**Background**

Conveyor-belt sushi restaurants want ordered dishes taken straight from the kitchen to the guest. We fit out such restaurants and need a two-car express shuttle with its own lane, standing on the counter. The kitchen loads it and sends it to a seat. The guest takes the plates and sends it back with one press.

**Goals**

- Carry four plates, 2 kg on each car. A plate is 150 mm across and 23 mm high, on an 84 mm foot.
- Reach 1 m/s on the straights.
- Serve at least 2.5 m of lane, round one right-angle corner.
- Make 300 round trips a day.
- Yield to a hand in its way at no more than 50 N.
- Lift off for washing without tools; the empty train weighs at most 3 kg.
- Show the controller whether the train has arrived at the kitchen and at the seat.
- Volume: 200 a year.

**Constraints**

- The lane turns on a centre-line radius of at most 250 mm. The whole fits in 2.5 x 2.8 m, and each straight leg is at most 300 mm wide.
- Plates ride no more than 300 mm above the counter. At least 90 mm stays free between counter and lane.
- The kitchen end may project up to 250 mm past the counter's end.
- Indoors, with spilt sauce and daily wet wiping. The running surface has no openings that food or chopsticks can enter.
- Power: 200 V, with a 200 W drive. The control cabinet stands in the kitchen and is supplied separately; the lane must unplug from it.
- An emergency stop to ISO 13850 is within the kitchen operator's reach.

**Design reasoning**

## What a full train demands

I allow 2 kg for the empty train, so a full one is 6 kg. At 3 m/s², my steepest ramp, it needs 6 × 3 = 18 N, plus about 6 N of rolling drag (estimate): 24 N. Everyday ramps of 1.5 m/s² need only 6 × 1.5 + 6 = 15 N. At the steepest ramp it stops from 1 m/s in 1²/(2 × 3) = 0.167 m.

On a 200 mm radius, 1 m/s gives 1²/0.2 = 5 m/s² sideways, enough to slide plates. At 0.5 m/s it is 1.25 m/s², so the corner is taken at half speed.

Three hundred round trips over 2.85 m make 1.7 km a day. A 22 mm wheel turns about 9 million times a year, so wheels and rollers get sealed ball bearings.

## Moving cars across a closed surface

| Choice | Taken | Rejected, and why |
|---|---|---|
| Power to the cars | Magnets tow them through a closed skin | An arm through a slot lets sauce in; motors and batteries on board must be charged and kept dry in washing |
| Guidance | Two swivelling trucks under each car, astride a raised rail | Fixed guides 250 mm apart: even at 250 mm radius the rail bows 250 − √(250² − 125²) = 33 mm between them |
| Pull in the lane | Toothed belt round the corner | A roller chain needs oil beneath a food surface |
| Corner surface | One casting | Sheet folds along straight lines only, so a bent corner becomes many welded facets |

## Steering round 200 mm

Each truck has two wheels on the decks and four 18 mm rollers on the rail's flanks, 36 mm apart along it. The rollers have 1.1 mm play a side; 1.9 of the total 2.2 mm remains in the corner. Trucks swing 40° each way, limited by a screw head in a curved slot.

The coupler joins the two tail trucks, not the car bodies, so it follows the rail. A spring between each car's trucks holds them straight when the train is set down.

## A grip that lets go

Two 20 x 15 x 5 mm neodymium blocks in the trolley face two in a nose truck across 6 mm: 1.5 mm air, 1.5 mm skin, 3 mm air. I estimate 95 N of pull and release at about 32 N along the rail. That is above the 24 N of the steepest ramp and below the 50 N allowed on a hand. Both figures need testing. A full train at 1 m/s also brings ½ × 6 × 1² = 3 J of its own, which the magnets don't limit.

North and south lie side by side across the rail, so a trolley that slips along it meets no like poles in the truck it tows. Only one trolley tows, because the distance between the nose trucks changes in the corner. Only the nose truck toward the kitchen carries magnets. Magnets in the free one, for a train set down either way round, would have their poles the other way about: a trolley that ran on beneath it would be repelled. A full car rests on that truck with only about 3 × 9.8 / 2 = 15 N, so it would probably lift. Set down the wrong way round, the train would bring like poles together again, and the symmetrical rail can't refuse it. Only the free car therefore has a sensor magnet, so that the home sensor misses a turned train and the controller keeps the drive still.

## The belt under the skin

A 200 W servo gives 0.64 Nm at 3,000 rpm. With a 10:1 gearhead and a 40-tooth pulley of 5 mm pitch, one output turn moves 200 mm: 300 rpm gives 1 m/s. Rated pull is 0.64 × 10 × 0.94 / 0.0318 m = 189 N, far above the 24 N needed.

Each belt run is tensioned to 120 N. Pulling outward, the loop passes about 190 N at the last stop before one run goes slack, and only about 125 N when it starts from home. Peak motor torque would give 564 N; the drive is therefore limited to rated torque. Short of the last stop even that can slacken the belt, so the outward limit must fall to 0.4 Nm; at home the belt goes slack at 0.64 × 125 / 189 = 0.42 Nm.

In the corner the towing run's back lies on four plain 50 mm rollers, and the return run meshes with four 18-tooth idlers. The belt's ends are clamped back to back in two jaws, so nothing stands on its back. The rollers push the belt out 3.2 mm, and the jaws slide across in the trolley to follow it.

With a stalled drive and the trolley at the far end, the end idler carries at most 2 × (120 + 189/2) = 429 N. A jack screw pulls its slide toward the end plate, which bears on the channel's end, so the foot screws are spared.

## Height and width

The shelf's underside is 145 mm above the counter and the deck 203 mm. The tray floor is 54 mm higher, at 257 mm. The fascias hang to 100 mm. The drive stands upright at the kitchen end, past the counter, and comes off downward.

## Materials and processes at 200 a year

| Pieces | Material | Process, and what it asks |
|---|---|---|
| Car shells | ABS, 3 mm sheet | Vacuum-formed over one raised tool; drafted sides, rounded edges |
| Windscreens | Resin | Printed, then bonded |
| Chassis | Aluminium 5052 | Laser-cut and bent; bush seats reamed |
| Trucks, trolley | Acetal | Milled in several set-ups |
| Pivot bushes | Acetal | Turned |
| Coupler link, drawbars | Stainless 304 | Laser-cut; drawbars joggled |
| Running sheets | Stainless 304, 1.5 mm, non-magnetic | Laser-cut and bent; inside of rail masked when coated |
| Channels | Aluminium 6063 | Extruded to one section, sawn |
| Corner cover | Aluminium A356 | Sand-cast, then milled to the sheets' section |
| Corner tray | Aluminium 6061, 6 mm | Laser-cut |
| Wear strips | HDPE | Sawn |
| End idler, its shaft | Aluminium 6061, stainless 303 | Turned |
| Brackets, slide, junction box | Stainless 304 | Laser-cut and bent |
| Shelf, fascias | Plywood, oak | Routed; sawn and mitred |
| Posts | Stainless 304 | Sawn tube, welded plates |

Servo, gearhead, pulley, belt, bearings, studded rollers, magnets, springs, sensors, switches and connectors are bought.

## Wiring that never moves

No cable reaches the train. Motor, encoder, signals and seat bus enter a junction box at the kitchen end through four sockets. Two inductive sensors trip 180 mm before the trolley's stops, more than the 167 mm stopping distance. The 13 mm left give sensor and drive 13 ms to respond at 1 m/s: to be tested, and if too short, the sensors must trip earlier. Two magnetic sensors, at home and seat, see only a small magnet in the free car's tail truck, so they reveal a lost train.

The emergency stop ramps the drive down and cuts torque after 0.4 s; the ramp takes 0.33 s, so the train stays coupled.

## Building and cleaning it

1. Glue the fascias to the shelf and screw on the posts.
2. Fit channels, corner tray, wear strips, drive, idler, stops and sensors.
3. Clamp the belt in the trolley, lay it in and tension it.
4. Wire the seat panel, board and junction box.
5. Lay the running sheets from the ends toward the corner, then the cover. Fill the seams with silicone.
6. Build the train and set it over the trolley, the nose with the magnets toward the kitchen.

For washing, push the train off its magnets along the rail, then lift it with a hand under each car. Belt repairs mean lifting the sheets and cutting the silicone.

## Check against the brief

The model that follows doesn't yet have the bumpers, the bellows with its longer coupler link, the wider, sloping shelf, the further car sensors, the thicker stop brackets, the slotted wear strips, the sealed switches or the lower torque limit that I call for; all of them hold up its release.

| Target | Verdict |
|---|---|
| Four plates, 2 kg a car | Room: met, two feet span 150 + 84 = 234 mm in a 286 mm recess. The formed tray's sag under 2 kg: to be tested |
| 1 m/s on straights | Met as drawn, with the everyday ramps of 1.5 m/s²: the near leg's run-up of 0.77 m allows √((2 × 1.5 × 0.77 + 0.5²) / 2) = 1.13 m/s. Ramps of 0.7 m/s² would reach only about 0.8 m/s there and 0.9 m/s on the far leg. At 1.5 m/s², 1 m/s needs 0.58 m, so a bumper's 0.125 m leaves 0.06 m for a longer coupler link. The ramps take 15 N of the magnets' 32 N |
| 2.5 m served | Met as drawn: 2.85 m from home to last stop. The bumpers take up to 2 × 0.125 = 0.25 m of it, which leaves 0.1 m for a longer coupler link: to be checked |
| 300 round trips a day | To be tested: wear of wheels, rollers and belt |
| Hand force 50 N | Steady push: to be tested, about 32 N estimated. First blow of a full train at 1 m/s: missed, unless the hand gives way by 3 J / 50 N = 60 mm, or by up to 3 / (50 + 6 − 32) = 0.125 m while the magnets push on against 6 N of drag. Each nose truck must carry a bumper with that travel ahead of the nose, yielding evenly at no more than 50 N, on a bar that runs over the rail and under a raised nose hem. To be worked out and tested; it costs run and widens the swing in the corner |
| Train 3 kg, no tools | No tools: met. Mass about 2 kg, to be weighed with bumpers and bellows |
| Arrival seen | To be tested: sensor margins |
| Radius 250 mm | Met: 200 mm |
| 2.5 x 2.8 m; legs 300 mm | Met as drawn: about 2.25 x 2.5 m with the noses' swing; legs 233 mm, or about 265 mm beside the corner, where the noses swing out. Bumpers 70 mm wide, reaching 120 + 125 = 245 mm ahead of their trucks' pivots, swing √(235² + 245²) − 200 = 140 mm out from the centre line; with 150 mm on the inside that makes 290 mm: to be checked, with the rollers' play |
| Plate height 300 mm; 90 mm free | Met: 257 mm; 100 mm |
| Projection 250 mm | Met: 213 mm with the stop button; the cables' plugs have 76 mm in front of the box |
| No openings | Running surface: met once the seams, up to 1 mm, are filled. Below the deck, a plug closes the kitchen end plate's spare 6.6 mm hole |
| Wet wiping | Not shown: the seat's button and rocker switch and the emergency stop must be sealed types; rust on the train's zinc-plated plates is to be tested |
| 200 a year | To be worked out: milling time for 800 trucks and 200 trolleys |
| Return by one press | Button fitted; control to be tested |
| 200 V, 200 W | Met: 0.64 × 2π × 50 = 201 W from a 200 V servo; the lane unplugs at four sockets |
| ISO 13850 stop | Fitted at the kitchen end; to be tested |

Weak spots, all still open:

- The gap between the cars closes from 46 to about 9 mm in the corner and can pinch a finger; the magnets limit the pull, but not the train's momentum. The 25 mm that ISO 13854 asks for a finger wouldn't save a hand, which also fits between the tails and needs 100 mm, so a soft bellows must close the gap from flank to flank. The coupler link must grow until the folds fit on the inside of the corner; to be worked out and tested.
- The noses swing about 35 mm past the shelf outside the corner; that space must stay clear. The shelf must reach out under the whole swing, with the bumpers 140 − 78 = 62 mm past its present edge, so that nothing on the counter stands in it, and slope there, so that nothing is put down on it either; to be worked out with the bumpers.
- A lost train is noticed only at home or seat. More car sensors must watch the rest of the lane; their spacing is to be worked out.
- A worst-case trolley blow, estimated at 1.4 kN, may bend a stop bracket slightly: 1,400 × 18.5 / (22.8 × 5² / 6) = 273 MPa at the bolt holes, where 304 yields at about 205. It must be thicker than 5 mm.
- The long wear strips may bow in heat. Over 400 mm between screws, 10 K adds 400 × 0.00015 × 10 = 0.6 mm, enough to rise about 10 mm; the trolley's skid runs 1.25 mm above. They need slotted holes and end gaps.

design.py (build123d, millimetres) builds the pieces and their assembly, and ends with product, the parts list, where each made piece names the folder of its shop programs. Its other words: bodies: what moves as one, the first standing still; joins: how the copies of a body hold; joints: a tree, each at 0 in the pose drawn; stops: copies that meet at the end of a range; couples: gears, screws, belts and cables; springs: their two ends; cables: drawn only; order: each copy with the way it comes from, and how far; show: about six seconds of the product at work; stands: false if it is held, hung or bolted down; mounted: what a wall, door or bench holds; edge: stands at a table's edge; part_of: the larger machine; carries: the load of its use; yearly: how many are made in a year; spec: the ratings, loads, sizes and flows of such a product; drives: what moves each axis; tools: tool points with their payload; unit: two parts of one bought reducer or screw. Part 1 of 3:

FILE: design.py
"""Two-car sushi express shuttle, towed by magnets along a cornering lane."""

import cmath
import functools
import math

from build123d import *


# Lane. s runs along its centre line and equals x on the near leg; y is positive toward the inside of the corner.
SHELF_Z, LANE_H, LANE_HALF = 163, 40, 67.5
DECK_Z = SHELF_Z + LANE_H  # the heights of lane, trolley and train count from the deck
RAIL_HALF, RAIL_H, SKIN, SKIN_HEM = 28, 24, 1.5, -38
CORNER_X, CORNER_R = 275, 200
CORNER_L = CORNER_R * math.pi / 2
CORNER_END = CORNER_X + CORNER_L
RUN_IN = 15  # the corner's cover ends this far into each leg
MODULE, SHORT_MODULE, SEAM_GAP = 900, 300, 1  # the silicone in the seams is not drawn
NEAR_L, FAR_L = 2 * MODULE, SHORT_MODULE + 2 * MODULE
NEAR_END, FAR_S = CORNER_X - RUN_IN, CORNER_END + RUN_IN
NEAR_S, END_S = NEAR_END - NEAR_L, FAR_S + FAR_L
CHANNEL_HALF, CHANNEL_FLOOR, CHANNEL_WALL = LANE_HALF - SKIN - 0.2, 3, 4
CHANNEL_LAND, CHANNEL_LEAD = 22, 1.5  # the side screws draw the sheet onto a land; above it the wall tapers
FLOOR_Z = CHANNEL_FLOOR - LANE_H
SHEETS = [(NEAR_END, -1), (NEAR_END - MODULE, -1), (FAR_S + SHORT_MODULE, 1), (FAR_S + SHORT_MODULE + MODULE, 1)]  # start and way
SIDE_SCREW_Z, SIDE_SLOT, SHEET_SCREWS = -24, 6.5, (180, 780)  # from the end of a running sheet that faces the corner
SIDE_SCREWS_S = sorted([FAR_S + SHEET_SCREWS[0], *[start + way * x for start, way in SHEETS for x in SHEET_SCREWS]])
TONGUE, TONGUE_OUT, TONGUE_Z = (40, 8), 12, 6  # inside both flanks at each seam, they hold the rail in line
CHANNEL_SCREWS = [(first + pitch * k, y) for first, pitch in ((NEAR_S + 130, 410), (FAR_S + 40, 470)) for k in range(5) for y in (-50, 50)]
TRAY_T, COVER_DECK, COVER_SKIRT, COVER_DRAFT, COVER_BOSS, COVER_THREAD = 6, 3.5, 4, 1.5, 9.6, 12  # the corner's floor plate and cast cover
TRACK_Z = TRAY_T - LANE_H  # wear strips and corner tray make one level floor under the trolley
CORNER_SCREWS = [(CORNER_X + CORNER_R * math.radians(angle), -5) for angle in (10, 45, 80)]
COVER_SCREWS = [(CORNER_X + CORNER_L * part, y) for part in (0.25, 0.75) for y in (-62, 62)]  # from below, between the belt's rollers
END_T, END_FOOT, END_TOP, END_BUFFER_Z, END_SCREW_X, END_SCREWS_Y = 4, 60, 58, 44, 18, (-48, -16, 16, 48)  # end plates
END_SECTION = [(END_T / 2, END_TOP), (END_T / 2, END_T / 2 - LANE_H), (END_FOOT, END_T / 2 - LANE_H)]

# Shelf, fascias and posts
SHELF_T, SHELF_OUT, SHELF_IN, SHELF_END, SHELF_CHAMFER, SHELF_RELIEF = 18, 78, (124, 150), 64, 137, 6  # inside the corner: near leg, far leg
SEAM_S = CORNER_END + 385  # where the shelf's two boards meet
FASCIA_H, FASCIA_T, FASCIA_LIP = 63, 20, 8
UNDER_Z = -LANE_H - SHELF_T
POST_D, POST_WALL, POST_PLATE_T, FOOT, FOOT_HOLES = 28, 1.5, 3, 50, 36
POST_HEAD, POST_HEAD_HOLES = (80, 50), (64, 30)
POSTS_S = [28 - 650 * k for k in range(3)] + [CORNER_END + 100 + 900 * k for k in range(3)]  # the first stands under the seat panel
POST_L = SHELF_Z - SHELF_T - 2 * POST_PLATE_T

# Car: origin on the tail truck's pivot, nose toward +x
TRUCK_BASE = 250  # between a car's two truck pivots
WALL = 2.2  # formed from 3 mm sheet
CAR_HALF, BAND_Z, DRAFT, BAND_LEAN = 80, 42, 5, 19  # above BAND_Z the sides lean in further
TAIL_X, TAIL_R = -62, 113
NOSE_X, NOSE_R, NOSE_CORNER_R = 370, 125, 30
CHEEK_X, CHEEK_R = 268, 170  # where the sides start to curve in
TRAY_Z, TAIL_Z, HUMP_Z, BONNET_Z, TIP_Z, CROWN_R = 57, 62, 69, 65, 56, 620
TAIL_RAMP, NOSE_RAMP = (-23, -12), (275, 288)
RECESS_X, RECESS_HALF, RECESS_DEPTH, RECESS_R, RECESS_DRAFT = (-24, 262), 57, 3, 11, 50
CAB_X, CAB_HALF, CAB_Z, CAB_BACK = 286, 39, 97, 12
CAB_BROW, CAB_FOOT, CAB_TOE_Z = 304, 332, (67, 60)
CANOPY_X, CANOPY_HALF, CANOPY_Z, CANOPY_R, CANOPY_RAKE = 334, 26.5, 95.5, 47, 34
EDGE_R, CAB_EDGE_R = 3.5, 3
SKIRT_X, SKIRT_Z, NOSE_HEM_Z, TAIL_HEM_Z, TOOL_Z = (-27, 276), 12, 28, 36, 2
TAIL_HOLE, TAIL_HOLE_Z = 10, 45
SCREEN_T, BOND = 1, 0.2
SCREEN_TOP, SCREEN_TAIL, SCREEN_WAIST, SCREEN_SILL = (325, 91), (321, 86), (330, 77), (344, 71)

# Chassis and trucks
CHASSIS_T, CHASSIS_Z, CHASSIS_HALF, CHASSIS_OVER, CHASSIS_FLANGE = 2, 41, 66, 30, 15
CHASSIS_SECTION = [(side * (CHASSIS_HALF - CHASSIS_T / 2), CHASSIS_Z + z) for side, z in ((-1, CHASSIS_T - CHASSIS_FLANGE), (-1, CHASSIS_T / 2), (1, CHASSIS_T / 2), (1, CHASSIS_T - CHASSIS_FLANGE))]
BOSSES = [(TRUCK_BASE / 2 + x, y) for x in (-70, 70) for y in (-40, 40)]
BOSS_D, BOSS_H, INSERT_D = 20, TRAY_Z - RECESS_DEPTH - WALL - CHASSIS_Z - CHASSIS_T, 4
TRUCK_L, TRUCK_W, TRUCK_R, TRUCK_TOP = 64, 92, 6, 35
TUNNEL_W, TUNNEL_Z, WING_Z, LEG_L, LEG_Z = 62, 26, 21, 16, 4
MAGNET, MAGNET_Y, MAGNET_GAP, POT, POT_R = (20, 15, 5), 14.5, 6, 0.8, 2.5  # POT: room for the epoxy that seals them in
POLE_T = 3  # steel behind a truck's magnets; its thickness sets the gap
MAGNET_Z = TRUCK_TOP - POLE_T - MAGNET[2]
TARGET, TARGET_Y, TARGET_POT = (10, 3), 38.5, (9.9, 3.2)  # the car sensors' magnet, pressed into one foot of the free car's tail truck
PLATE_T, PLATE_L, PLATE_W, PLATE_SCREWS = 3, 58, 52, [(17, 21), (-17, -21)]
SPRING_X, SPRING_EYE, SPRING_TAB, SPRING_D, SPRING_WIRE = 37, 3, 8, 6, 0.6  # a spring between a car's trucks holds them straight off the rail
SWIVEL, SWIVEL_STOP_R, SWIVEL_STOP_D, SWIVEL_SLOT = 40, 21, 7, 7.6  # a screw's head in a curved slot limits the truck's swing
PIVOT_D, PIVOT_HEAD, PIVOT_SINK, PIVOT_TOP, BUSH_D, BUSH_FLANGE = 6, 9, 9.5, 48, 10, 28
LARGE_WASHER, END_PLAY = (6.4, 18, 1.6), 0.3
PRESS, BRONZE_PRESS, BEARING_PRESS, PLAY = 0.06, 0.04, 0.02, 0.12  # on the diameter; an acetal bush's bore closes by its press
WHEEL_D, ROLLER_D, ROLLER_W, ROLLER_EDGE, ROLLER_X, ROLLER_PLAY = 22, 18, 6, 2, 18, 1.1  # 1.9 of the 2.2 play is left in the corner
ROLLER_Y = RAIL_HALF + ROLLER_D / 2 + ROLLER_PLAY
STUD_COLLAR, WHEEL_THREAD, ROLLER_THREAD = (7, 1), 10, 8  # wheels and guide rollers are bought on their M4 studs
B6001, SPACER = (12, 17.1, 28, 8), 2  # bore, inner ring, outside, width

# Coupler
DRAWBAR, DRAWBAR_END, DRAWBAR_Z = 69, 22, 26
DRAWBAR_W, DRAWBAR_TAPER_X, JOGGLE_X = 28, 50, 36
DRAWBAR_SECTION = [(x, z + PLATE_T / 2) for x, z in ((SPRING_X + SPRING_TAB / 2, TRUCK_TOP), (-JOGGLE_X, TRUCK_TOP), (DRAWBAR_Z - TRUCK_TOP - JOGGLE_X, DRAWBAR_Z), (-DRAWBAR - DRAWBAR_END / 2, DRAWBAR_Z))]
LINK, LINK_W, LINK_T, LINK_SLOT = 32, 16, 3, (7, 2.5)
PIN_D, PIN_WELD, PIN_TOP, LINK_BUSH_D, LINK_BUSH_FLANGE = 6, 9, 35.4, 8, 12
LINK_Z, COUPLER_SWING, LIFT = DRAWBAR_Z + PLATE_T + 1, 66, 80  # at that swing the cars' tails meet
TOW_S = -(LINK / 2 + DRAWBAR + TRUCK_BASE)  # the towed nose truck, stopped at the seat
TRAVEL = (-1030, END_S - 820 - TOW_S)  # along the centre line, from the seat; at either end the train's nose is just short of its buffer
LIMIT_EARLY = 180  # the limit sensors trip so far before the stops; 1 m/s runs out in 167 at 3 m/s2
HOME, LAST_STOP = TRAVEL[0] + LIMIT_EARLY + 20, TRAVEL[1] - LIMIT_EARLY - 20

# Belt drive
PITCH, TEETH, RATIO, BELT_W, BELT_Y, BELT_Z = 5, 40, 10, 16, 11, -16  # T5, tensioned to 120 N a run
BELT_BACK, BELT_LAND, BELT_TIP = 0.5, 0.5, 1.7  # from the pitch line
PITCH_R = PITCH * TEETH / (2 * math.pi)
PULLEY_Y, DRIVE_S, IDLER_S = BELT_Y - PITCH_R, NEAR_S + 50, END_S - 100
PULLEY_HUB, PULLEY_FACE, PULLEY_FLANGE, FLANGE_T = (40, 8), 18, 70, 1.5
PULLEY_Z = BELT_Z - PULLEY_FACE / 2 - FLANGE_T - PULLEY_HUB[1]
SHAFT_D, KEY = 14, (5, 22)
GEARHEAD_L, GEARHEAD_PILOT, GEARHEAD_PCD, FRAME, SERVO_L, SERVO_PILOT, SERVO_PCD = 65, 40, 52, 60, 80, 50, 70
SERVO_RATED, SERVO_PEAK, SERVO_RPM, EFFICIENCY = 0.64, 1.91, 3000, 0.94
# In the corner the towing run's back lies on plain rollers (T5 bears 30 mm), and the return run meshes with toothed idlers (it bears 15 teeth).
CURVE_ROLLERS, CURVE_D, CURVE_FLANGE, RETURN_TEETH, RETURN_FLANGE = 4, 50, 53, 18, 32
CURVE_STUD, CURVE_THREAD, CURVE_COLLAR, CURVE_HOLE = 8, 14, 14, 8.2
RETURN_R = PITCH * RETURN_TEETH / (2 * math.pi)
IDLER_H = PULLEY_FACE + 2 * FLANGE_T
CURVE_Z = BELT_Z - IDLER_H / 2
IDLER_D, IDLER_FLANGE, IDLER_LIP, COLLAR_D, IDLER_THREAD = 60.2, 66, (25, 2), 17, 14
SLIDE_T, SLIDE_W, SLIDE_X, SLIDE_SCREW, SLIDE_TAKE_UP, SLIDE_SINK = 4, 44, (-74, 77), (-52, 12), 28, 9.2
SLIDE_SECTION = [(SLIDE_X[0], FLOOR_Z + SLIDE_T / 2), (SLIDE_X[1] - SLIDE_T / 2, FLOOR_Z + SLIDE_T / 2), (SLIDE_X[1] - SLIDE_T / 2, -5)]
SLIDE_SCREWS = [(IDLER_S + SLIDE_SCREW[0], PULLEY_Y + side * SLIDE_SCREW[1]) for side in (-1, 1)]

# Trolley and its stops
TROLLEY_Z, TROLLEY_DECK, TROLLEY_TOP, TROLLEY_WING, TROLLEY_NOSE, TROLLEY_WELL = 1, 11, 20, (58, 43), (100, 18), 68
TROLLEY_PLAY = 1.3  # a side
TROLLEY_GUIDE, TROLLEY_LIFT = (22, RAIL_HALF - SKIN - ROLLER_D / 2 - TROLLEY_PLAY), (42, RAIL_H - SKIN - ROLLER_D / 2)
YOKE = (24, 2 * MAGNET_Y + MAGNET[1], 6)
YOKE_Z, YOKE_BED = MAGNET_Z - MAGNET_GAP - MAGNET[2] - YOKE[2], YOKE[0] + 0.4
# The belt's ends turn inward round the noses of two jaws and are clamped back to back, so nothing stands on the belt's back.
# The jaws slide across in the keel's fork, and so follow the belt over the curve rollers without a side load on the trolley.
JAW_W, JAW_L, JAW_T, JAW_NOSE, JAW_GROOVE, JAW_TEETH, BELT_TAIL = 29, 31, 9, 6, 3, 5, 2
JAW_X, JAW_Y, JAW_PLAY, FLOAT = JAW_T + BELT_LAND + BELT_BACK, BELT_Y - BELT_TIP, 0.25, (-6.5, 2)
JAW_GROOVES = [JAW_GROOVE / 2 - JAW_NOSE - PITCH * (k + 1) for k in range(JAW_TEETH)]
JAW_SCREWS, JAW_SINK, JAW_PIN, JAW_PIN_Y, JAW_PIN_DEPTH = [(10.3, -12), (10.3, -22)], 6.9, (3, 8), -17, 6
STRIP_W, STRIP_T, STRIP_Y = 16, TRACK_Z - FLOOR_Z, -4  # the trolley rests on it while the train is off
KEEL_L, KEEL_Y, KEEL_Z, FORK_Z = 36, (-19.5, 3.5), BELT_Z - JAW_W / 2 - JAW_PLAY, BELT_Z + JAW_W / 2 + JAW_PLAY
FLAG_L, FLAG_T, FLAG_Y, FLAG_RISE, FLAG_THREAD = 58, 2, (-22, 2), 3, 10  # closes the fork; it is the trolley's skid and the limit sensors' target
FLAG_Z, FLAG_SCREWS = KEEL_Z - FLAG_T, [(side * 14, sum(KEEL_Y) / 2) for side in (-1, 1)]
FLAG_SECTION = [(side * x, FLAG_Z + FLAG_T / 2 + z) for side in (-1, 1) for x, z in ((FLAG_L / 2, FLAG_RISE), (KEEL_L / 2 + 1, 0))[::-side]]
BUFFER, BUFFER_STUD, STOP_T, STOP_W, STOP_FOOT, STOP_Y, STOP_SCREW = 20, 12, 5, 36, 44, -12, (20, 10)  # bolted through the shelf, for a blow of 1.4 kN
STOP_SECTION = [(STOP_T / 2, BELT_Z + 10), (STOP_T / 2, FLOOR_Z + STOP_T / 2), (STOP_FOOT, FLOOR_Z + STOP_T / 2)]
STOPS_S = [TOW_S + end + way * (KEEL_L / 2 + BUFFER) for end, way in zip(TRAVEL, (-1, 1))]
STRIPS = [(STOPS_S[0] + 2, NEAR_END - STOPS_S[0] - 2), (FAR_S, round(STOPS_S[1] - FAR_S - 2))]  # start and length
STRIP_SCREWS = [(start + 30 + k * (length - 60) / 4, STRIP_Y) for start, length in STRIPS for k in range(5)]

# Electrics
PANEL, PANEL_T, PANEL_Z, PANEL_SCREW_X, PANEL_WINDOW = (105, 44), 3, -74, 45, (74, 36)
BUTTON_AT, BUTTON_D, BUTTON_STROKE, ROCKER_AT, ROCKER_CUT = (22, -5), 16, 2, (-22, -1), (22, 28.5)
SENSOR_D, SENSOR_L, SENSOR_HOLE, SENSOR_PLUG, LIMIT_Y, LIMIT_TOP, CAR_SENSOR_TOP = 8, 50, 8.2, (6, 12, 20), -17, FLAG_Z - 2.5, -3  # plug: thread, drop, reach
LIMITS = [(TOW_S + end + way * (KEEL_L / 2 - LIMIT_EARLY), LIMIT_Y) for end, way in zip(TRAVEL, (-1, 1))]
# Home and seat. Only the free car's target passes over them, with 30 mT; the tow magnets stray there with 7 mT at most
CAR_SENSORS = [(stop + LINK / 2 + DRAWBAR, TARGET_Y) for stop in (HOME, 0)]
CHANNEL_STUD, INLET_STUDS, CLINCH_STUD, LUG_T, LUG_L = (NEAR_S + 180, 30), ((73, -43), (16, -14)), (4, 12), 0.75, 17  # earth
BOARD, BOARD_T, BOARD_S, BOARD_HOLES, BOARD_HOLE_D, BOARD_LIFT = (84, 54), 1.6, -110, (74, 44), 3.7, 5
PLUG_PITCH, PLUG_Z, GRIP, GRIP_EAR, GRIP_X, GRIP_SCREW_Y = 11, -10, (8, 56, 14), 5, 62, 22
HOOD_T, HOOD_L, HOOD_HALF, HOOD_H, HOOD_FLANGE, HOOD_SCREW_Y = 1, 114, 33, 24, 16, 42
HOOD_SECTION = [(side * y, z) for side in (-1, 1) for y, z in ((HOOD_HALF + HOOD_FLANGE, -HOOD_T / 2), (HOOD_HALF, -HOOD_T / 2), (HOOD_HALF, -HOOD_H))[::-side]]
# The inlet panel and its cover make a closed junction box under the kitchen end
INLET_T, INLET_Y, INLET_D, INLET_H, INLET_LIP, INLET_ROW, LID_T = 2, (-55, 101), 76, 54, 18, -27, 1
INLET_SECTION = [(INLET_D / 2 + side * (INLET_D / 2 - x), z) for side in (-1, 1) for x, z in ((INLET_LIP, INLET_T / 2 - INLET_H), (INLET_T / 2, INLET_T / 2 - INLET_H), (INLET_T / 2, -INLET_T / 2))[::-side]]
LID_SECTION = [(y + side * 1.5 * LID_T, z) for y, side in zip(INLET_Y, (-1, 1)) for z in (-0.5, -INLET_H - LID_T / 2)[::-side]]
INLET_SCREWS, LID_SCREWS, CLINCH_HOLE = [(x, y) for x in (23, 53) for y in (-50, 56)], [(x, y) for x in (11, INLET_D - 11) for y in (-5, 51)], 5.4
SOCKETS_Y, SOCKET_D, E_STOP_Y, E_STOP_D = {name: 8 + 26 * k for k, name in enumerate(("Signal", "Bus", "Encoder", "Motor"))}, 16, -30, 22
GLANDS_AT, GLAND_D, GLAND_L = {name: (38 + 26 * (k % 3), -15 - 24 * (k // 3)) for k, name in enumerate(("home", "far limit", "motor", "near limit", "bus", "encoder"))}, 12, (8, 21)
TERMINALS_AT, POLES, POLE_PITCH, TERMINAL = {"signal": (34, 32), "motor": (34, 81)}, 5, 8, (16.5, 6.4, 13)  # strip: width, body's height, height
TERMINAL_SCREWS = [(x, y + side * (POLES - 2) * POLE_PITCH / 2) for x, y in TERMINALS_AT.values() for side in (-1, 1)]
DUCT, DUCT_WALL, DUCT_L, DUCT_Y, DUCTS_S = (25, 16), 1.2, 400, 82, [-1190, -630]
CLIPS = [(CORNER_X + CORNER_L / 2, DUCT_Y - 18), *[(s, DUCT_Y) for s in (-1290, -110, 200, *[CORNER_END + 150 + 420 * k for k in range(3)])]]

# What it carries
DISH_D, DISH_H, DISH_FOOT, DISH_STACK, DISH_X = 150, 23, 84, 13, 155

UP = (Align.CENTER, Align.CENTER, Align.MIN)
DOWN = (Align.CENTER, Align.CENTER, Align.MAX)
PILOT, CLEAR, WOOD_HOLE, WOOD_SINK = 2.5, 4, 4.5, 8.4  # for the 3.5 and 4 mm screws that go into the shelf
SMALL_PILOT, SMALL_DEPTH, SMALL_CLEAR = 1.6, 10, 2.7  # for the 2.2 mm ones
M4_HOLE, M6_HOLE = 4.5, 6.6
M4_NUT, M6_NUT, M4_WASHER = (4, 7, 3.2), (6, 10, 5.2), (4.3, 9, 0.8)


def tan(degrees):
    return math.tan(math.radians(degrees))


def cos(degrees):
    return math.cos(math.radians(degrees))


def corners(length, width):
    return [(x * length / 2, y * width / 2) for x in (-1, 1) for y in (-1, 1)]


def ring_of(diameter, count=4, start=45):
    return [(diameter / 2 * cos(start + 360 * k / count), diameter / 2 * cos(start - 90 + 360 * k / count)) for k in range(count)]


# ---------------------------------------------------------------- the rail's line, and the train on it


def rail(s):
    """The point of the centre line at s, as x + iy."""
    turn = min(max((s - CORNER_X) / CORNER_R, 0), math.pi / 2)
    return complex(min(s, CORNER_X) + CORNER_R * math.sin(turn), CORNER_R * (1 - math.cos(turn)) + max(s - CORNER_END, 0))


def lane_at(s, y=0, z=0):
    """A place on the lane, with x along it."""
    turn = min(max(math.degrees((s - CORNER_X) / CORNER_R), 0), 90)
    return Location((rail(s).real, rail(s).imag, DECK_Z), (0, 0, turn)) * Pos(0, y, z)


def on_truck(s, ahead=0):
    """A point on the axis of a truck whose side rollers hold the rail about s."""
    back, front = rail(s - ROLLER_X), rail(s + ROLLER_X)
    return (back + front) / 2 + ahead * (front - back) / abs(front - back)


def next_truck(start, point, reach, ahead=0):
    """Where a truck stands, beyond start, when a bar of length reach ties it to point."""
    low, high = start, start + 2 * reach
    for _ in range(40):
        middle = (low + high) / 2
        low, high = (middle, high) if abs(on_truck(middle, ahead) - point) < reach else (low, middle)
    return low


def train(travel):
    """The six upright axes, and the headings of the seven links that they join. The towed truck keeps to the centre line, over the trolley."""
    nose = TOW_S + travel
    tail = next_truck(nose, rail(nose), TRUCK_BASE)
    other_tail = next_truck(tail + 2 * DRAWBAR - 10, on_truck(tail, DRAWBAR), LINK, -DRAWBAR)
    other_nose = next_truck(other_tail, on_truck(other_tail), TRUCK_BASE)
    axes = [rail(nose), on_truck(tail), on_truck(tail, DRAWBAR), on_truck(other_tail, -DRAWBAR), on_truck(other_tail), on_truck(other_nose)]
    ways = [rail(nose + 0.01) - axes[0], *(b - a for a, b in zip(axes, axes[1:])), on_truck(other_nose, 1) - axes[-1]]
    return axes, [math.degrees(cmath.phase(way)) for way in ways]


# ---------------------------------------------------------------- car shell


def car_plan(inset):
    """The shell's outline at BAND_Z."""
    half, radius = CAR_HALF - inset, TAIL_R - inset
    corner = TAIL_X + TAIL_R - math.sqrt(radius**2 - half**2)
    with BuildSketch() as plan:
        with Locations((NOSE_X - NOSE_R, 0)):
            Circle(NOSE_R - inset)
        for side in (1, -1):
            with Locations((CHEEK_X, side * (CAR_HALF - CHEEK_R))):
                Circle(CHEEK_R - inset, mode=Mode.INTERSECT)
        split(bisect_by=Plane.YZ.offset(CHEEK_X))
        fillet([v for v in plan.vertices() if v.X > CHEEK_X + 1 and abs(v.Y) > 1], NOSE_CORNER_R - inset)
        with BuildLine():
            Polyline((corner, half), (CHEEK_X, half), (CHEEK_X, -half), (corner, -half))
            ThreePointArc((corner, -half), (TAIL_X + inset, 0), (corner, half))
        make_face()
    return plan.sketch


def side_view(points, radii, inset):
    """An outline seen from the side, with rounded corners, closed below the deck."""
    with BuildSketch() as view:
        Polygon((points[0][0], -RAIL_H), (points[-1][0], -RAIL_H), *points[::-1], align=None)
        for point, radius in zip(points[1:], radii):
            fillet(view.vertices().sort_by_distance((*point, 0))[0], radius)
        if inset:
            offset(amount=-inset, kind=Kind.INTERSECTION)
    return Plane.XZ * view.sketch


def shared(these, those):
    """The edges where faces of one list meet faces of the other."""
    edges = [e for f in these for e in f.edges()]
    return [e for f in those for e in f.edges() if any(e.is_same(other) for other in edges)]


def car_body(inset, bottom):
    """Tail, tray and nose as one solid, inset from the outer skin."""
    with BuildPart() as roof:
        tray = [(TAIL_X - 20, TAIL_Z), (TAIL_RAMP[0], TAIL_Z), (TAIL_RAMP[1], TRAY_Z), (NOSE_RAMP[1] + 10, TRAY_Z)]
        extrude(side_view(tray, (10, 10), inset), amount=CAR_HALF + 10, both=True)
        hump = [(2 * NOSE_RAMP[0] - NOSE_RAMP[1], 2 * TRAY_Z - HUMP_Z), (NOSE_RAMP[1], HUMP_Z), (CAB_FOOT, BONNET_Z), (NOSE_X + 10, TIP_Z)]
        crown = Axis((0, 0, HUMP_Z - CROWN_R), (1, 0, 0))
        revolve(side_view(hump, (9, 300), inset).rotate(crown, -10), crown, 20)
        Box(3 * NOSE_X, 2 * CAR_HALF + 18, 4 * CAB_Z, mode=Mode.INTERSECT)
        valley = [e for e in roof.edges() if (e.center() - Vector(NOSE_RAMP[0], 0, TRAY_Z - inset)).length < 3]
        fillet(valley, 8 + inset)
    with BuildPart() as body:
        extrude(Pos(0, 0, bottom) * car_plan(inset - (BAND_Z - bottom) * tan(DRAFT)), amount=CANOPY_Z - 20 - bottom, taper=DRAFT)
        add(roof.part, mode=Mode.INTERSECT)
        for side in (1, -1):
            split(bisect_by=Plane((0, side * CAR_HALF, BAND_Z), z_dir=(0, side, tan(BAND_LEAN))).offset(-inset), keep=Keep.BOTTOM)
        tops, walls = ([f for f in body.faces() if low < f.normal_at().Z <= high] for low, high in ((0.45, 2), (-0.5, 0.45)))
        fillet(shared(tops, walls), EDGE_R - inset)
        sink = RECESS_DEPTH * tan(RECESS_DRAFT) - inset * tan(45 - RECESS_DRAFT / 2)
        with BuildSketch(Plane.XY.offset(TRAY_Z - RECESS_DEPTH - inset)):
            with Locations((sum(RECESS_X) / 2, 0)):
                RectangleRounded(RECESS_X[1] - RECESS_X[0] - 2 * sink, 2 * (RECESS_HALF - sink), RECESS_R - sink)
        extrude(amount=TAIL_Z - TRAY_Z + RECESS_DEPTH + 1, taper=-RECESS_DRAFT, mode=Mode.SUBTRACT)
        floor = body.faces().filter_by(Plane.XY).sort_by_distance((TRUCK_BASE / 2, 0, TRAY_Z))[0]
        banks = [f for f in body.faces() if not f.is_same(floor) and shared([floor], [f])]
        fillet(shared(banks, [f for f in body.faces() if f not in [floor, *banks]]), EDGE_R - inset)
        fillet(body.faces().filter_by(Plane.XY).sort_by_distance((TRUCK_BASE / 2, 0, TRAY_Z))[0].edges(), WALL + inset)
    return body.part


def cab(inset):
    """The raised cab, whose front sweeps down to the nose."""
    root = BAND_Z + 5
    back = [(CAB_X + (z - HUMP_Z) * tan(CAB_BACK), z) for z in (root, CAB_Z)]
    with BuildPart() as part:
        with BuildSketch(Plane.XY.offset(root)):
            with Locations((NOSE_X - NOSE_R, 0)):
                Circle(NOSE_R - 4 - inset)
            with Locations((NOSE_RAMP[0], 0)):
                Rectangle(NOSE_R, 2 * (CAB_HALF + (HUMP_Z - root) * tan(DRAFT) - inset), align=(Align.MIN, Align.CENTER), mode=Mode.INTERSECT)
        extrude(amount=CAB_Z + 5 - root, taper=DRAFT)
        sweep_down = [*back, (CAB_BROW, CAB_Z), (CAB_FOOT, CAB_TOE_Z[0]), (NOSE_X + 10, CAB_TOE_Z[1])]
        extrude(side_view(sweep_down, (5, 9, 30), inset), amount=CAR_HALF, both=True, mode=Mode.INTERSECT)
        flanks = [f for f in part.faces() if abs(f.normal_at().Y) > 0.9 or f.geom_type == GeomType.CONE]
        fillet(shared(flanks, [f for f in part.faces() if f not in flanks and f.normal_at().Z > -0.5]), CAB_EDGE_R - inset)
    return part.part


def canopy(inset):
    """The driver's canopy on the cab's front."""
    root, top = TIP_Z + 2, CANOPY_Z - inset
    radius = CANOPY_R - inset / cos(CANOPY_RAKE) + inset * tan(CANOPY_RAKE)
    half = CANOPY_HALF + (CANOPY_Z - root) * tan(DRAFT) - inset
    with BuildPart() as part:
        with Locations(Location((CANOPY_X - CANOPY_R, 0, root), (0, 0, 180))):
            Cone(radius + (top - root) * tan(CANOPY_RAKE), radius, top - root, align=UP)
        with BuildSketch(Plane.YZ.offset(CAB_BROW - 5)):
            with Locations((0, root)):
                Trapezoid(2 * half, CAB_Z, 90 - DRAFT, align=(Align.CENTER, Align.MIN))
        extrude(amount=NOSE_R, mode=Mode.INTERSECT)
        fillet([e for e in part.edges() if e.center().Z > root + 1 and e.center().X > CAB_BROW], CAB_EDGE_R - inset)
    return part.part


def car_skin(inset, bottom):
    """The car as a solid. At an inset of WALL it is the forming tool."""
    with BuildPart() as skin:
        add(car_body(inset, bottom))
        add(cab(inset))
        add(canopy(inset))
    return skin.part


def make_car_shell():
    with BuildPart() as shell:
        add(car_skin(0, SKIRT_Z))
        add(car_skin(WALL, TOOL_Z), mode=Mode.SUBTRACT)
        for x, hem, end in ((SKIRT_X[0], TAIL_HEM_Z, Align.MAX), (SKIRT_X[1], NOSE_HEM_Z, Align.MIN)):  # the ends clear the rail and the coupler
            with Locations((x, 0, hem)):
                Box(TRUCK_BASE, 3 * CAR_HALF, TRAY_Z, align=(end, Align.CENTER, Align.MAX), mode=Mode.SUBTRACT)
        with BuildSketch(Plane.YZ.offset(TAIL_X - TAIL_HOLE / 2)):
            with Locations((0, TAIL_HOLE_Z)):
                Circle(TAIL_HOLE / 2)
        extrude(amount=1.5 * TAIL_HOLE, mode=Mode.SUBTRACT)
    return shell.part


def make_windscreen():
    with BuildPart() as screen:
        add(canopy(-BOND - SCREEN_T))
        add(canopy(-BOND), mode=Mode.SUBTRACT)
        with BuildSketch(Plane.XZ):
            with BuildLine():
                Polyline(SCREEN_TAIL, SCREEN_TOP, (NOSE_X, SCREEN_TOP[1]), (NOSE_X, SCREEN_SILL[1]), SCREEN_SILL)
                ThreePointArc(SCREEN_SILL, SCREEN_WAIST, SCREEN_TAIL)
            make_face()
        extrude(amount=CAB_HALF, both=True, mode=Mode.INTERSECT)
    return screen.part


# ---------------------------------------------------------------- chassis, trucks and coupler


def folded(points, thickness, plane):
    """The section of a bent sheet about its middle line; the inside radius is one thickness."""
    with BuildSketch() as section:
        with BuildLine():
            FilletPolyline(*points, radius=1.5 * thickness)
        trace(line_width=thickness)
    return plane * section.sketch


def turned(points):
    """A round piece about z from its half section, as (diameter, z)."""
    with BuildPart() as part:
        with BuildSketch(Plane.XZ):
            Polygon(*[(d / 2, z) for d, z in points], align=None)
        revolve(axis=Axis.Z)
    return part.part


def tube(bore, outside, length, start=0):
    return turned([(bore, start), (outside, start), (outside, start + length), (bore, start + length)])


COARSE = {3: 0.5, 4: 0.7, 6: 1}


def tapped_hole(d, depth):
    """A blind thread along -z, in a hole that is drilled three pitches deeper."""
    core, floor = d - COARSE[d], depth + 3 * COARSE[d]
    return turned([(0, 0), (d, 0), (d, -depth), (core, -depth), (core, -floor), (0, -floor - 0.3 * core)])


SHELL_BOSS = [(INSERT_D, 0), (BOSS_D - 1, 0), (BOSS_D, 0.5), (BOSS_D, BOSS_H), (INSERT_D, BOSS_H)]


def make_shell_boss():
    return turned(SHELL_BOSS)


def make_chassis():
    swing = SWIVEL - math.degrees((SWIVEL_SLOT - SWIVEL_STOP_D) / 2 / SWIVEL_STOP_R)
    with BuildPart() as chassis:
        extrude(folded(CHASSIS_SECTION, CHASSIS_T, Plane.YZ.offset(-CHASSIS_OVER)), amount=TRUCK_BASE + 2 * CHASSIS_OVER, dir=(1, 0, 0))
        with BuildSketch(Plane.XY.offset(CHASSIS_Z)):
            for x in (0, TRUCK_BASE):
                with Locations((x, 0)):
                    Circle(BUSH_D / 2)
                SlotArc(CenterArc((x, 0), SWIVEL_STOP_R, -swing, 2 * swing), SWIVEL_SLOT)
            with Locations(*BOSSES):
                Circle(3.4 / 2)
            with Locations((TRUCK_BASE / 2, 0)):
                RectangleRounded(100, 60, 10)
        extrude(amount=CHASSIS_T, mode=Mode.SUBTRACT)
    return chassis.part


def magnet_pot():
    with BuildSketch() as pot:
        RectangleRounded(MAGNET[0] + 2 * POT, MAGNET[1] + 2 * POT, POT_R)
    return pot.sketch


def make_truck():
    """A bridge over the rail: a wheel on each leg, two side rollers under each wing."""
    with BuildPart() as truck:
        with BuildSketch(Plane.XY.offset(WING_Z)):
            RectangleRounded(TRUCK_L, TRUCK_W, TRUCK_R)
        extrude(amount=TRUCK_TOP - WING_Z)
        with Locations((0, 0, LEG_Z)):
            Box(LEG_L, TRUCK_W, WING_Z - LEG_Z, align=UP)
        Box(TRUCK_L, TUNNEL_W, TUNNEL_Z, align=UP, mode=Mode.SUBTRACT)
        with BuildSketch():
            with GridLocations(0, 2 * MAGNET_Y, 1, 2):
                add(magnet_pot())
            Circle(PIVOT_D / 2)
            with Locations(*PLATE_SCREWS):
                Circle(3 / 2)  # M3
            with Locations((SWIVEL_STOP_R, 0), *corners(2 * ROLLER_X, 2 * ROLLER_Y)):
                Circle(4 / 2)  # M4
        extrude(amount=TRUCK_TOP, mode=Mode.SUBTRACT)
        Cylinder(PIVOT_SINK / 2, TUNNEL_Z + 1, align=UP, mode=Mode.SUBTRACT)
        with Locations((0, TARGET_Y, LEG_Z)):
            Cylinder(TARGET_POT[0] / 2, TARGET_POT[1], align=UP, mode=Mode.SUBTRACT)
        with Locations((0, 0, WHEEL_D / 2)):
            Cylinder(4 / 2, TRUCK_W, rotation=(90, 0, 0), mode=Mode.SUBTRACT)  # M4
    return truck.part


def truck_top(inward):
    """The outline and holes that the backing plate and the drawbar share; the spring's tab points inward, to the car's other truck."""
    with BuildSketch() as top:
        RectangleRounded(PLATE_L, PLATE_W, 4)
        SlotCenterPoint((inward * PLATE_L / 2, 0), (inward * SPRING_X, 0), SPRING_TAB)
        with Locations((inward * SPRING_X, 0)):
            Circle(SPRING_EYE / 2, mode=Mode.SUBTRACT)
        Circle(PIVOT_D / 2 + 0.2, mode=Mode.SUBTRACT)
        with Locations((SWIVEL_STOP_R, 0)):
            Circle(M4_HOLE / 2, mode=Mode.SUBTRACT)
        with Locations(*PLATE_SCREWS):
            Circle(3.4 / 2, mode=Mode.SUBTRACT)
    return top.sketch


def make_backing_plate():
    with BuildPart() as plate:
        extrude(truck_top(-1), amount=PLATE_T)
    return plate.part


def make_pole_piece():
    with BuildPart() as pole:
        with BuildSketch():
            RectangleRounded(*MAGNET[:2], 2)
        extrude(amount=POLE_T)
    return pole.part


def make_drawbar():
    edge = [(-PLATE_L / 2, DRAWBAR_W / 2), (-DRAWBAR_TAPER_X, DRAWBAR_W / 2), (-DRAWBAR, DRAWBAR_END / 2)]
    with BuildPart() as drawbar:
        extrude(folded(DRAWBAR_SECTION, PLATE_T, Plane.XZ), amount=PLATE_W, both=True)
        with BuildSketch():
            add(truck_top(1))
            Polygon(*edge, *[(x, -y) for x, y in edge[::-1]], align=None)
            with Locations((-DRAWBAR, 0)):
                Circle(DRAWBAR_END / 2)
        extrude(amount=CHASSIS_Z, mode=Mode.INTERSECT)
        with Locations(Location((-DRAWBAR, 0, DRAWBAR_Z), (180, 0, 0))):
            CounterSinkHole(PIN_D / 2, PIN_WELD / 2, PLATE_T, 90)
    return drawbar.part


def clip_pin(d, fit, seat, groove, top):
    """A pin's shank, of diameter fit up to seat and running above it, with a groove for a DIN 6799 clip."""
    free = d - PLAY
    return [(fit, seat - 0.5), (free, seat), (free, groove), (d - 1, groove), (d - 1, groove + 0.8), (free, groove + 0.8), (free, top - 0.4), (free - 0.8, top), (0, top)]


def flanged_bush(bore, d, flange, foot, shoulder, top, press=PRESS):
    return [(bore, foot), (flange, foot), (flange, shoulder), (d + press, shoulder), (d + press, top - 0.4), (d - 0.4, top), (bore, top)]


PIVOT_CLIP_Z, LINK_CLIP_Z = CHASSIS_Z + CHASSIS_T + LARGE_WASHER[2] + END_PLAY, LINK_Z + LINK_T + END_PLAY
PIVOT_FIT, PIN_FIT = PIVOT_D + PRESS, PIN_D - 0.02
PIVOT_PIN = [(0, TUNNEL_Z), (PIVOT_HEAD, TUNNEL_Z), (PIVOT_HEAD, TUNNEL_Z + 1), (PIVOT_FIT, TUNNEL_Z + 1), *clip_pin(PIVOT_D, PIVOT_FIT, TRUCK_TOP + 0.5, PIVOT_CLIP_Z, PIVOT_TOP)]
PIVOT_BUSH = flanged_bush(PIVOT_D, BUSH_D, BUSH_FLANGE, TRUCK_TOP + PLATE_T, CHASSIS_Z, CHASSIS_Z + CHASSIS_T)
COUPLER_PIN = [(0, DRAWBAR_Z), (PIN_FIT, DRAWBAR_Z), *clip_pin(PIN_D, PIN_FIT, DRAWBAR_Z + PLATE_T, LINK_CLIP_Z, PIN_TOP)]  # welded in a countersink and dressed flush, to clear the rail
COUPLER_BUSH = flanged_bush(PIN_D, LINK_BUSH_D, LINK_BUSH_FLANGE, DRAWBAR_Z + PLATE_T, LINK_Z, LINK_Z + LINK_T, BRONZE_PRESS)


def make_pivot_pin():
    return turned(PIVOT_PIN)


def make_pivot_bush():
    return turned(PIVOT_BUSH)


def make_coupler_pin():
    return turned(COUPLER_PIN)


def make_coupler_bush():
    return turned(COUPLER_BUSH)


def make_coupler_link():
    with BuildPart() as link:
        with BuildSketch():
            SlotCenterToCenter(LINK, LINK_W)
            with GridLocations(LINK, 0, 2, 1):
                Circle(LINK_BUSH_D / 2, mode=Mode.SUBTRACT)
            with GridLocations(LINK_SLOT[0] + 5, 0, 2, 1):
                SlotOverall(*LINK_SLOT, mode=Mode.SUBTRACT)
        extrude(amount=LINK_T)
    return link.part


# ---------------------------------------------------------------- trolley, stops and idler


def trolley_plan():
    with BuildSketch() as plan:
        Rectangle(*TROLLEY_WING)
        Rectangle(*TROLLEY_NOSE)
        fillet(plan.vertices(), 3.5)
    return plan.sketch


def make_trolley():
    """Magnets and guide rollers stand in the well between two noses, which carry the rollers that run under the rail's roof."""
    with BuildPart() as trolley:
        extrude(Pos(0, 0, TROLLEY_Z) * trolley_plan(), amount=TROLLEY_TOP - TROLLEY_Z)
        for length, floor in ((TROLLEY_WELL, TROLLEY_DECK), (YOKE_BED, YOKE_Z)):
            with Locations((0, 0, floor)):
                Box(length, 2 * RAIL_HALF, RAIL_H, align=UP, mode=Mode.SUBTRACT)
        with Locations((0, sum(KEEL_Y) / 2, KEEL_Z)):
            Box(KEEL_L, KEEL_Y[1] - KEEL_Y[0], TROLLEY_Z - KEEL_Z, align=UP)
            Box(2 * (JAW_X + JAW_PLAY), 2 * RAIL_HALF, FORK_Z - KEEL_Z, align=UP, mode=Mode.SUBTRACT)
        with Locations((0, 0), *corners(2 * TROLLEY_GUIDE[0], 2 * TROLLEY_GUIDE[1])):
            Cylinder(4 / 2, 2 * TROLLEY_DECK, mode=Mode.SUBTRACT)  # M4
        with Locations(*[Pos(x, y, KEEL_Z) * Rot(180, 0, 0) for x, y in FLAG_SCREWS]):
            add(tapped_hole(3, FLAG_THREAD), mode=Mode.SUBTRACT)
        with BuildSketch(Plane.XZ):
            with Locations((-TROLLEY_LIFT[0], TROLLEY_LIFT[1]), TROLLEY_LIFT):
                Circle(4 / 2)  # M4
        extrude(amount=RAIL_HALF, both=True, mode=Mode.SUBTRACT)
    return trolley.part


def make_magnet_yoke():
    with BuildPart() as yoke:
        with BuildSketch():
            RectangleRounded(*YOKE[:2], 1)
            Circle(M4_HOLE / 2, mode=Mode.SUBTRACT)
        extrude(amount=YOKE[2])
    return yoke.part


JAW_BED = JAW_T + BELT_LAND - BELT_TIP  # where the teeth's tips lie


def make_belt_jaw():
    """Its nose is on y = 0. Two alike are screwed face to face: countersunk on one side of the belt, tapped on the other."""
    with BuildPart() as jaw:
        Box(JAW_W, JAW_L, JAW_BED, align=(Align.CENTER, Align.MAX, Align.MIN))
        fillet(jaw.edges().filter_by(Axis.X).group_by(Axis.Z)[-1].sort_by(Axis.Y)[-1], JAW_NOSE)
        with BuildSketch(Plane.XY.offset(JAW_BED)):
            with Locations(*[(0, y + PITCH / 2) for y in JAW_GROOVES]):
                Rectangle(JAW_W, PITCH - JAW_GROOVE)
        extrude(amount=JAW_T - JAW_BED)
        with Locations(*[Location((x, y, 0), (180, 0, 0)) for x, y in JAW_SCREWS]):
            CounterSinkHole(3.4 / 2, JAW_SINK / 2, counter_sink_angle=90)
        with Locations(*[(-x, y, JAW_T) for x, y in JAW_SCREWS]):
            Hole(3 / 2)  # M3
        with Locations(Location((JAW_W / 2, JAW_PIN_Y, JAW_T / 2), (0, 90, 0))):
            Hole(JAW_PIN[0] / 2, JAW_PIN_DEPTH + 1.5)
    return jaw.part


def make_sensor_flag():
    """The clamp's pin runs in its slot."""
    with BuildPart() as flag:
        extrude(folded(FLAG_SECTION, FLAG_T, Plane.XZ.offset(-FLAG_Y[0])), amount=FLAG_Y[1] - FLAG_Y[0], dir=(0, 1, 0))
        with BuildSketch(Plane.XY.offset(FLAG_Z)):
            with Locations((JAW_T / 2 - JAW_X, JAW_Y + JAW_PIN_Y + sum(FLOAT) / 2)):
                SlotOverall(FLOAT[1] - FLOAT[0] + JAW_PIN[0], JAW_PIN[0] + 1, rotation=90)
        extrude(amount=FLAG_T, mode=Mode.SUBTRACT)
        with Locations(*[Location((x, y, FLAG_Z), (180, 0, 0)) for x, y in FLAG_SCREWS]):
            CounterSinkHole(3.4 / 2, JAW_SINK / 2, FLAG_T, 90)
    return flag.part


def wear_strip(start, length):
    with BuildPart() as strip:
        Box(length, STRIP_W, STRIP_T, align=(Align.MIN, Align.CENTER, Align.MIN))
        with Locations(*[(x, 0, STRIP_T) for x, _ in within(STRIP_SCREWS, start, length)]):
            CounterSinkHole(WOOD_HOLE / 2, WOOD_SINK / 2, counter_sink_angle=90)
    return strip.part


def make_wear_strip():
    return wear_strip(*STRIPS[0])


def make_far_wear_strip():
    return wear_strip(*STRIPS[1])


def make_stop_bracket():
    with BuildPart() as bracket:
        extrude(folded(STOP_SECTION, STOP_T, Plane.XZ), amount=STOP_W / 2, both=True)
        with Locations(*[(STOP_SCREW[0], side * STOP_SCREW[1], FLOOR_Z) for side in (-1, 1)]):
            Cylinder(M6_HOLE / 2, STOP_T, align=UP, mode=Mode.SUBTRACT)
        with Locations((0, 0, BELT_Z)):
            Cylinder(M6_HOLE / 2, 4 * STOP_T, rotation=(0, 90, 0), mode=Mode.SUBTRACT)
    return bracket.part


def make_end_plate():
    """Closes the lane, takes the belt's pull and carries the buffer for a train that has broken away."""
    with BuildPart() as plate:
        extrude(folded(END_SECTION, END_T, Plane.XZ), amount=LANE_HALF, both=True)
        with BuildSketch(Plane.YZ) as face:
            Rectangle(2 * LANE_HALF, LANE_H, align=(Align.CENTER, Align.MAX))
            Rectangle(2 * RAIL_HALF, END_TOP, align=(Align.CENTER, Align.MIN))
            fillet([v for v in face.vertices() if v.Y > -1], 4)
            with Locations((0, END_BUFFER_Z), (PULLEY_Y, BELT_Z)):
                Circle(M6_HOLE / 2, mode=Mode.SUBTRACT)
        extrude(amount=END_FOOT, mode=Mode.INTERSECT)
        with Locations(*[(END_SCREW_X, y, -LANE_H) for y in END_SCREWS_Y]):
            Cylinder(CLEAR / 2, END_T, align=UP, mode=Mode.SUBTRACT)
    return plate.part


def flanged_tread(tread, flange):
    """A belt wheel's outside."""
    return [(flange, 0), (flange, FLANGE_T), (tread, FLANGE_T), (tread, IDLER_H - FLANGE_T), (flange, IDLER_H - FLANGE_T), (flange, IDLER_H)]


IDLER_BORE = B6001[2] - BEARING_PRESS
IDLER = [*flanged_tread(IDLER_D, IDLER_FLANGE), (IDLER_BORE + 0.6, IDLER_H), (IDLER_BORE, IDLER_H - 0.3), (IDLER_BORE, IDLER_LIP[1]), IDLER_LIP, (IDLER_LIP[0], 0)]  # it hangs on its lip
COLLAR_H = CURVE_Z + IDLER_H - IDLER_LIP[1] - 2 * B6001[3] - FLOOR_Z - SLIDE_T
CIRCLIP_Z, JOURNAL = COLLAR_H + 2 * B6001[3], B6001[0] - 0.01
IDLER_SHAFT = [(0, 0), (COLLAR_D, 0), (COLLAR_D, COLLAR_H), (JOURNAL, COLLAR_H), (JOURNAL, CIRCLIP_Z), (11.5, CIRCLIP_Z), (11.5, CIRCLIP_Z + 1.1), (JOURNAL, CIRCLIP_Z + 1.1), (JOURNAL, CIRCLIP_Z + 2.7), (11, CIRCLIP_Z + 3.2), (0, CIRCLIP_Z + 3.2)]  # with a DIN 471 groove


def make_idler():
    return turned(IDLER)


def make_idler_shaft():
    with BuildPart() as shaft:
        add(turned(IDLER_SHAFT))
        add(Rot(180, 0, 0) * tapped_hole(4, IDLER_THREAD), mode=Mode.SUBTRACT)
    return shaft.part


def make_tension_slide():
    with BuildPart() as slide:
        extrude(folded(SLIDE_SECTION, SLIDE_T, Plane.XZ), amount=SLIDE_W / 2, both=True)
        with BuildSketch(Plane.XY.offset(FLOOR_Z)):
            with Locations(*[(SLIDE_SCREW[0], side * SLIDE_SCREW[1]) for side in (-1, 1)]):
                SlotCenterToCenter(SLIDE_TAKE_UP, 5.5)
        extrude(amount=SLIDE_T, mode=Mode.SUBTRACT)
        with Locations(Location((0, 0, FLOOR_Z), (180, 0, 0))):
            CounterSinkHole(M4_HOLE / 2, SLIDE_SINK / 2, SLIDE_T, 90)
        with Locations((SLIDE_X[1], 0, BELT_Z)):
            Cylinder(6 / 2, 3 * SLIDE_T, rotation=(0, 90, 0), mode=Mode.SUBTRACT)  # M6
    return slide.part


def curve_rollers():
    """Centre and pitch radius of the rollers that carry the backs of the towing run, then the teeth of the return run."""
    step, middle = 90 / CURVE_ROLLERS, complex(CORNER_X, CORNER_R)
    runs = ((CORNER_R - BELT_Y, CURVE_D / 2 + BELT_BACK), (CORNER_R - BELT_Y + 2 * PITCH_R, RETURN_R))
    return [[(middle + cmath.rect((line - radius) / cos(step / 2), math.radians((k + 0.5) * step - 90)), radius) for k in range(CURVE_ROLLERS)] for line, radius in runs]


# ---------------------------------------------------------------- lane

STOP_SCREWS = [(s + way * STOP_SCREW[0], STOP_Y + side * STOP_SCREW[1]) for s, way in zip(STOPS_S, (-1, 1)) for side in (-1, 1)]
GEARHEAD_SCREWS = [(DRIVE_S + x, PULLEY_Y + y) for x, y in ring_of(GEARHEAD_PCD)]
FLOOR_HOLES = {  # diameter: places
    CLEAR: CHANNEL_SCREWS,
    WOOD_HOLE: [*STRIP_SCREWS, CHANNEL_STUD],
    5.5: GEARHEAD_SCREWS + SLIDE_SCREWS,
    M6_HOLE: STOP_SCREWS,
    SENSOR_D: LIMITS,  # M8 x 1
    SENSOR_HOLE: CAR_SENSORS,
    GEARHEAD_PILOT + 0.1: [(DRIVE_S, PULLEY_Y)],
}
SIDE_PILOT = 2.9
CHANNEL_SECTION = [(side * y, z) for side in (1, -1) for y, z in ((CHANNEL_HALF, -LANE_H), (CHANNEL_HALF, CHANNEL_LAND - LANE_H), (CHANNEL_HALF - CHANNEL_LEAD, -SKIN), (CHANNEL_HALF - CHANNEL_WALL, -SKIN), (CHANNEL_HALF - CHANNEL_WALL, FLOOR_Z))[::side]]
SKIN_SECTION = [(side * (y - SKIN / 2), z - SKIN / 2) for side in (-1, 1) for y, z in ((LANE_HALF, SKIN_HEM + SKIN / 2), (LANE_HALF, 0), (RAIL_HALF, 0), (RAIL_HALF, RAIL_H))[::-side]]


def within(places, start, length):
    """Those of the places (s, y) that fall on a module, counted from its start."""
    return [(s - start, y) for s, y in places if start < s < start + length]


def channel(start, length):
    with BuildPart() as part:
        with BuildSketch(Plane.YZ):
            Polygon(*CHANNEL_SECTION, align=None)
        extrude(amount=length, dir=(1, 0, 0))
        with BuildSketch(Plane.XY.offset(-LANE_H)):
            for diameter, places in FLOOR_HOLES.items():
                for place in within(places, start, length):
                    with Locations(place):
                        Circle(diameter / 2)
        extrude(amount=CHANNEL_FLOOR, mode=Mode.SUBTRACT)
        with BuildSketch(Plane.XZ):
            with Locations(*within([(s, SIDE_SCREW_Z) for s in SIDE_SCREWS_S], start, length)):
                Circle(SIDE_PILOT / 2)
        extrude(amount=LANE_HALF, both=True, mode=Mode.SUBTRACT)
    return part.part

def running_sheet(module):
    """Decks and rail in one folded sheet of non-magnetic stainless steel. Its round holes locate it; a long one also has slots."""
    with BuildPart() as part:
        extrude(folded(SKIN_SECTION, SKIN, Plane.YZ.offset(SEAM_GAP / 2)), amount=module - SEAM_GAP, dir=(1, 0, 0))
        with BuildSketch(Plane.XZ):
            with Locations((SHEET_SCREWS[0], SIDE_SCREW_Z)):
                Circle(CLEAR / 2)
            with Locations((SHEET_SCREWS[1], SIDE_SCREW_Z)):
                SlotOverall(SIDE_SLOT, CLEAR)
        extrude(amount=LANE_HALF, both=True, mode=Mode.SUBTRACT)
    return part.part


def make_running_sheet():
    return running_sheet(MODULE)


def make_short_running_sheet():
    return running_sheet(SHORT_MODULE)


def make_splice_tongue():
    with BuildPart() as tongue:
        with BuildSketch():
            RectangleRounded(*TONGUE, 3)
        extrude(amount=SKIN)
    return tongue.part


def make_near_channel():
    return channel(NEAR_S, NEAR_L)


def make_far_channel():
    return channel(FAR_S, FAR_L)


CORNER = Location((CORNER_X, CORNER_R, DECK_Z), (0, 0, 45))  # the corner's pieces lie about its centre, with their middle on -y


def in_corner(s, y):
    """A place of the lane, seen from the corner's centre."""
    return tuple((CORNER.inverse() * lane_at(s, y)).position)[:2]


def mirrored(half):
    """A section of the lane from the corners of one half, each as y, z and radius."""
    with BuildSketch() as section:
        Polygon(*[(side * y, z) for side in (1, -1) for y, z, _ in half[::side]], align=None)
        for y, z, radius in half:
            if radius:
                fillet([v for v in section.vertices() if math.dist((abs(v.X), v.Y), (y, z)) < 1e-6], radius)
    return section.sketch


def round_corner(half, run_in=RUN_IN):
    """That section, carried round the corner and straight on at both ends."""
    first, last = [Rot(0, 0, turn) * Pos(0, -CORNER_R) * (Plane.YZ * mirrored(half)) for turn in (-45, 45)]
    with BuildPart() as part:
        revolve(first, Axis.Z, 90)
        extrude(first, amount=run_in, dir=(-1, 1, 0))
        extrude(last, amount=run_in, dir=(1, 1, 0))
    return part.part


CURVE_STEP = CORNER_L / CURVE_ROLLERS
CURVE_STUDS = [(CORNER_X + (k + 0.5) * CURVE_STEP, CORNER_R - abs(centre - complex(CORNER_X, CORNER_R))) for run in curve_rollers() for k, (centre, _) in enumerate(run)]


def make_corner_tray():
    with BuildPart() as tray:
        add(round_corner([(LANE_HALF, -LANE_H, 0), (LANE_HALF, TRACK_Z, 0)]))
        for diameter, places in ((CURVE_HOLE, CURVE_STUDS), (M4_HOLE, COVER_SCREWS)):
            with Locations(*[(*in_corner(*place), TRACK_Z) for place in places]):
                Hole(diameter / 2)
        with Locations(*[(*in_corner(*place), TRACK_Z) for place in CORNER_SCREWS]):
            CounterSinkHole(WOOD_HOLE / 2, WOOD_SINK / 2, counter_sink_angle=90)
    return tray.part


def cover_inside(hem):
    """The underside of a deck and the inside of its skirt, which stay as cast."""
    return [(LANE_HALF - COVER_SKIRT + (z - TRACK_Z) * -tan(COVER_DRAFT), z, radius) for z, radius in ((-COVER_DECK, 3), (hem, 0))]


def cover_bosses(hem):
    low, high = [COVER_BOSS / 2 + (z - TRACK_Z) * tan(1) for z in (hem, 1 - COVER_DECK)]
    with BuildPart() as bosses:
        with Locations(*[(*in_corner(*place), hem) for place in COVER_SCREWS]):
            Cone(low, high, 1 - COVER_DECK - hem, align=UP)
    return bosses.part


def make_corner_cover():
    """One casting. Its rail is milled inside and out to the running sheets' section, with a lead-in for their tongues."""
    inner = RAIL_HALF - SKIN
    half = [(inner, RAIL_H - SKIN, SKIN), (inner, 1 - COVER_DECK, 0), (inner + 1, -COVER_DECK, 0), *cover_inside(TRACK_Z)]
    half += [(LANE_HALF, TRACK_Z, 0), (LANE_HALF, 0, 2 * SKIN), (RAIL_HALF, 0, SKIN), (RAIL_HALF, RAIL_H, 2 * SKIN)]
    with BuildPart() as cover:
        add(round_corner(half))
        add(cover_bosses(TRACK_Z))
        with Locations(*[Location((*in_corner(*place), TRACK_Z), (180, 0, 0)) for place in COVER_SCREWS]):
            add(tapped_hole(4, COVER_THREAD), mode=Mode.SUBTRACT)
    return cover.part


# ---------------------------------------------------------------- shelf, fascias and posts

SHELF_X, SHELF_Y, FAR_X = NEAR_S - SHELF_END, rail(END_S).imag + SHELF_END, CORNER_X + CORNER_R
END_SCREWS = [(s + way * END_SCREW_X, y) for s, way in ((NEAR_S, -1), (END_S, 1)) for y in END_SCREWS_Y]
BOARD_SCREWS = [(BOARD_S + x, y) for x, y in corners(*BOARD_HOLES)]
HOOD_SCREWS = [(BOARD_S, side * HOOD_SCREW_Y) for side in (-1, 1)]
GRIP_SCREWS = [(BOARD_S + x, y) for x, y in corners(2 * GRIP_X, 2 * GRIP_SCREW_Y)]
POST_SCREWS = [(s + x, y) for s in POSTS_S for x, y in corners(*POST_HEAD_HOLES)]
INLET_SCREWS_AT, TERMINAL_PILOTS = ([(SHELF_X + x, y) for x, y in places] for places in (INLET_SCREWS, TERMINAL_SCREWS))
SHELF_HOLES = {  # diameter: places
    PILOT: CHANNEL_SCREWS + STRIP_SCREWS + CORNER_SCREWS + END_SCREWS + POST_SCREWS + BOARD_SCREWS + HOOD_SCREWS + GRIP_SCREWS + INLET_SCREWS_AT,
    M4_HOLE: COVER_SCREWS,
    M6_HOLE: STOP_SCREWS,
    18: SLIDE_SCREWS + CURVE_STUDS,
    26: LIMITS + CAR_SENSORS,
    38: [(CHANNEL_STUD[0] - 10, CHANNEL_STUD[1])],
    FRAME + 4: [(DRIVE_S, PULLEY_Y)],
}
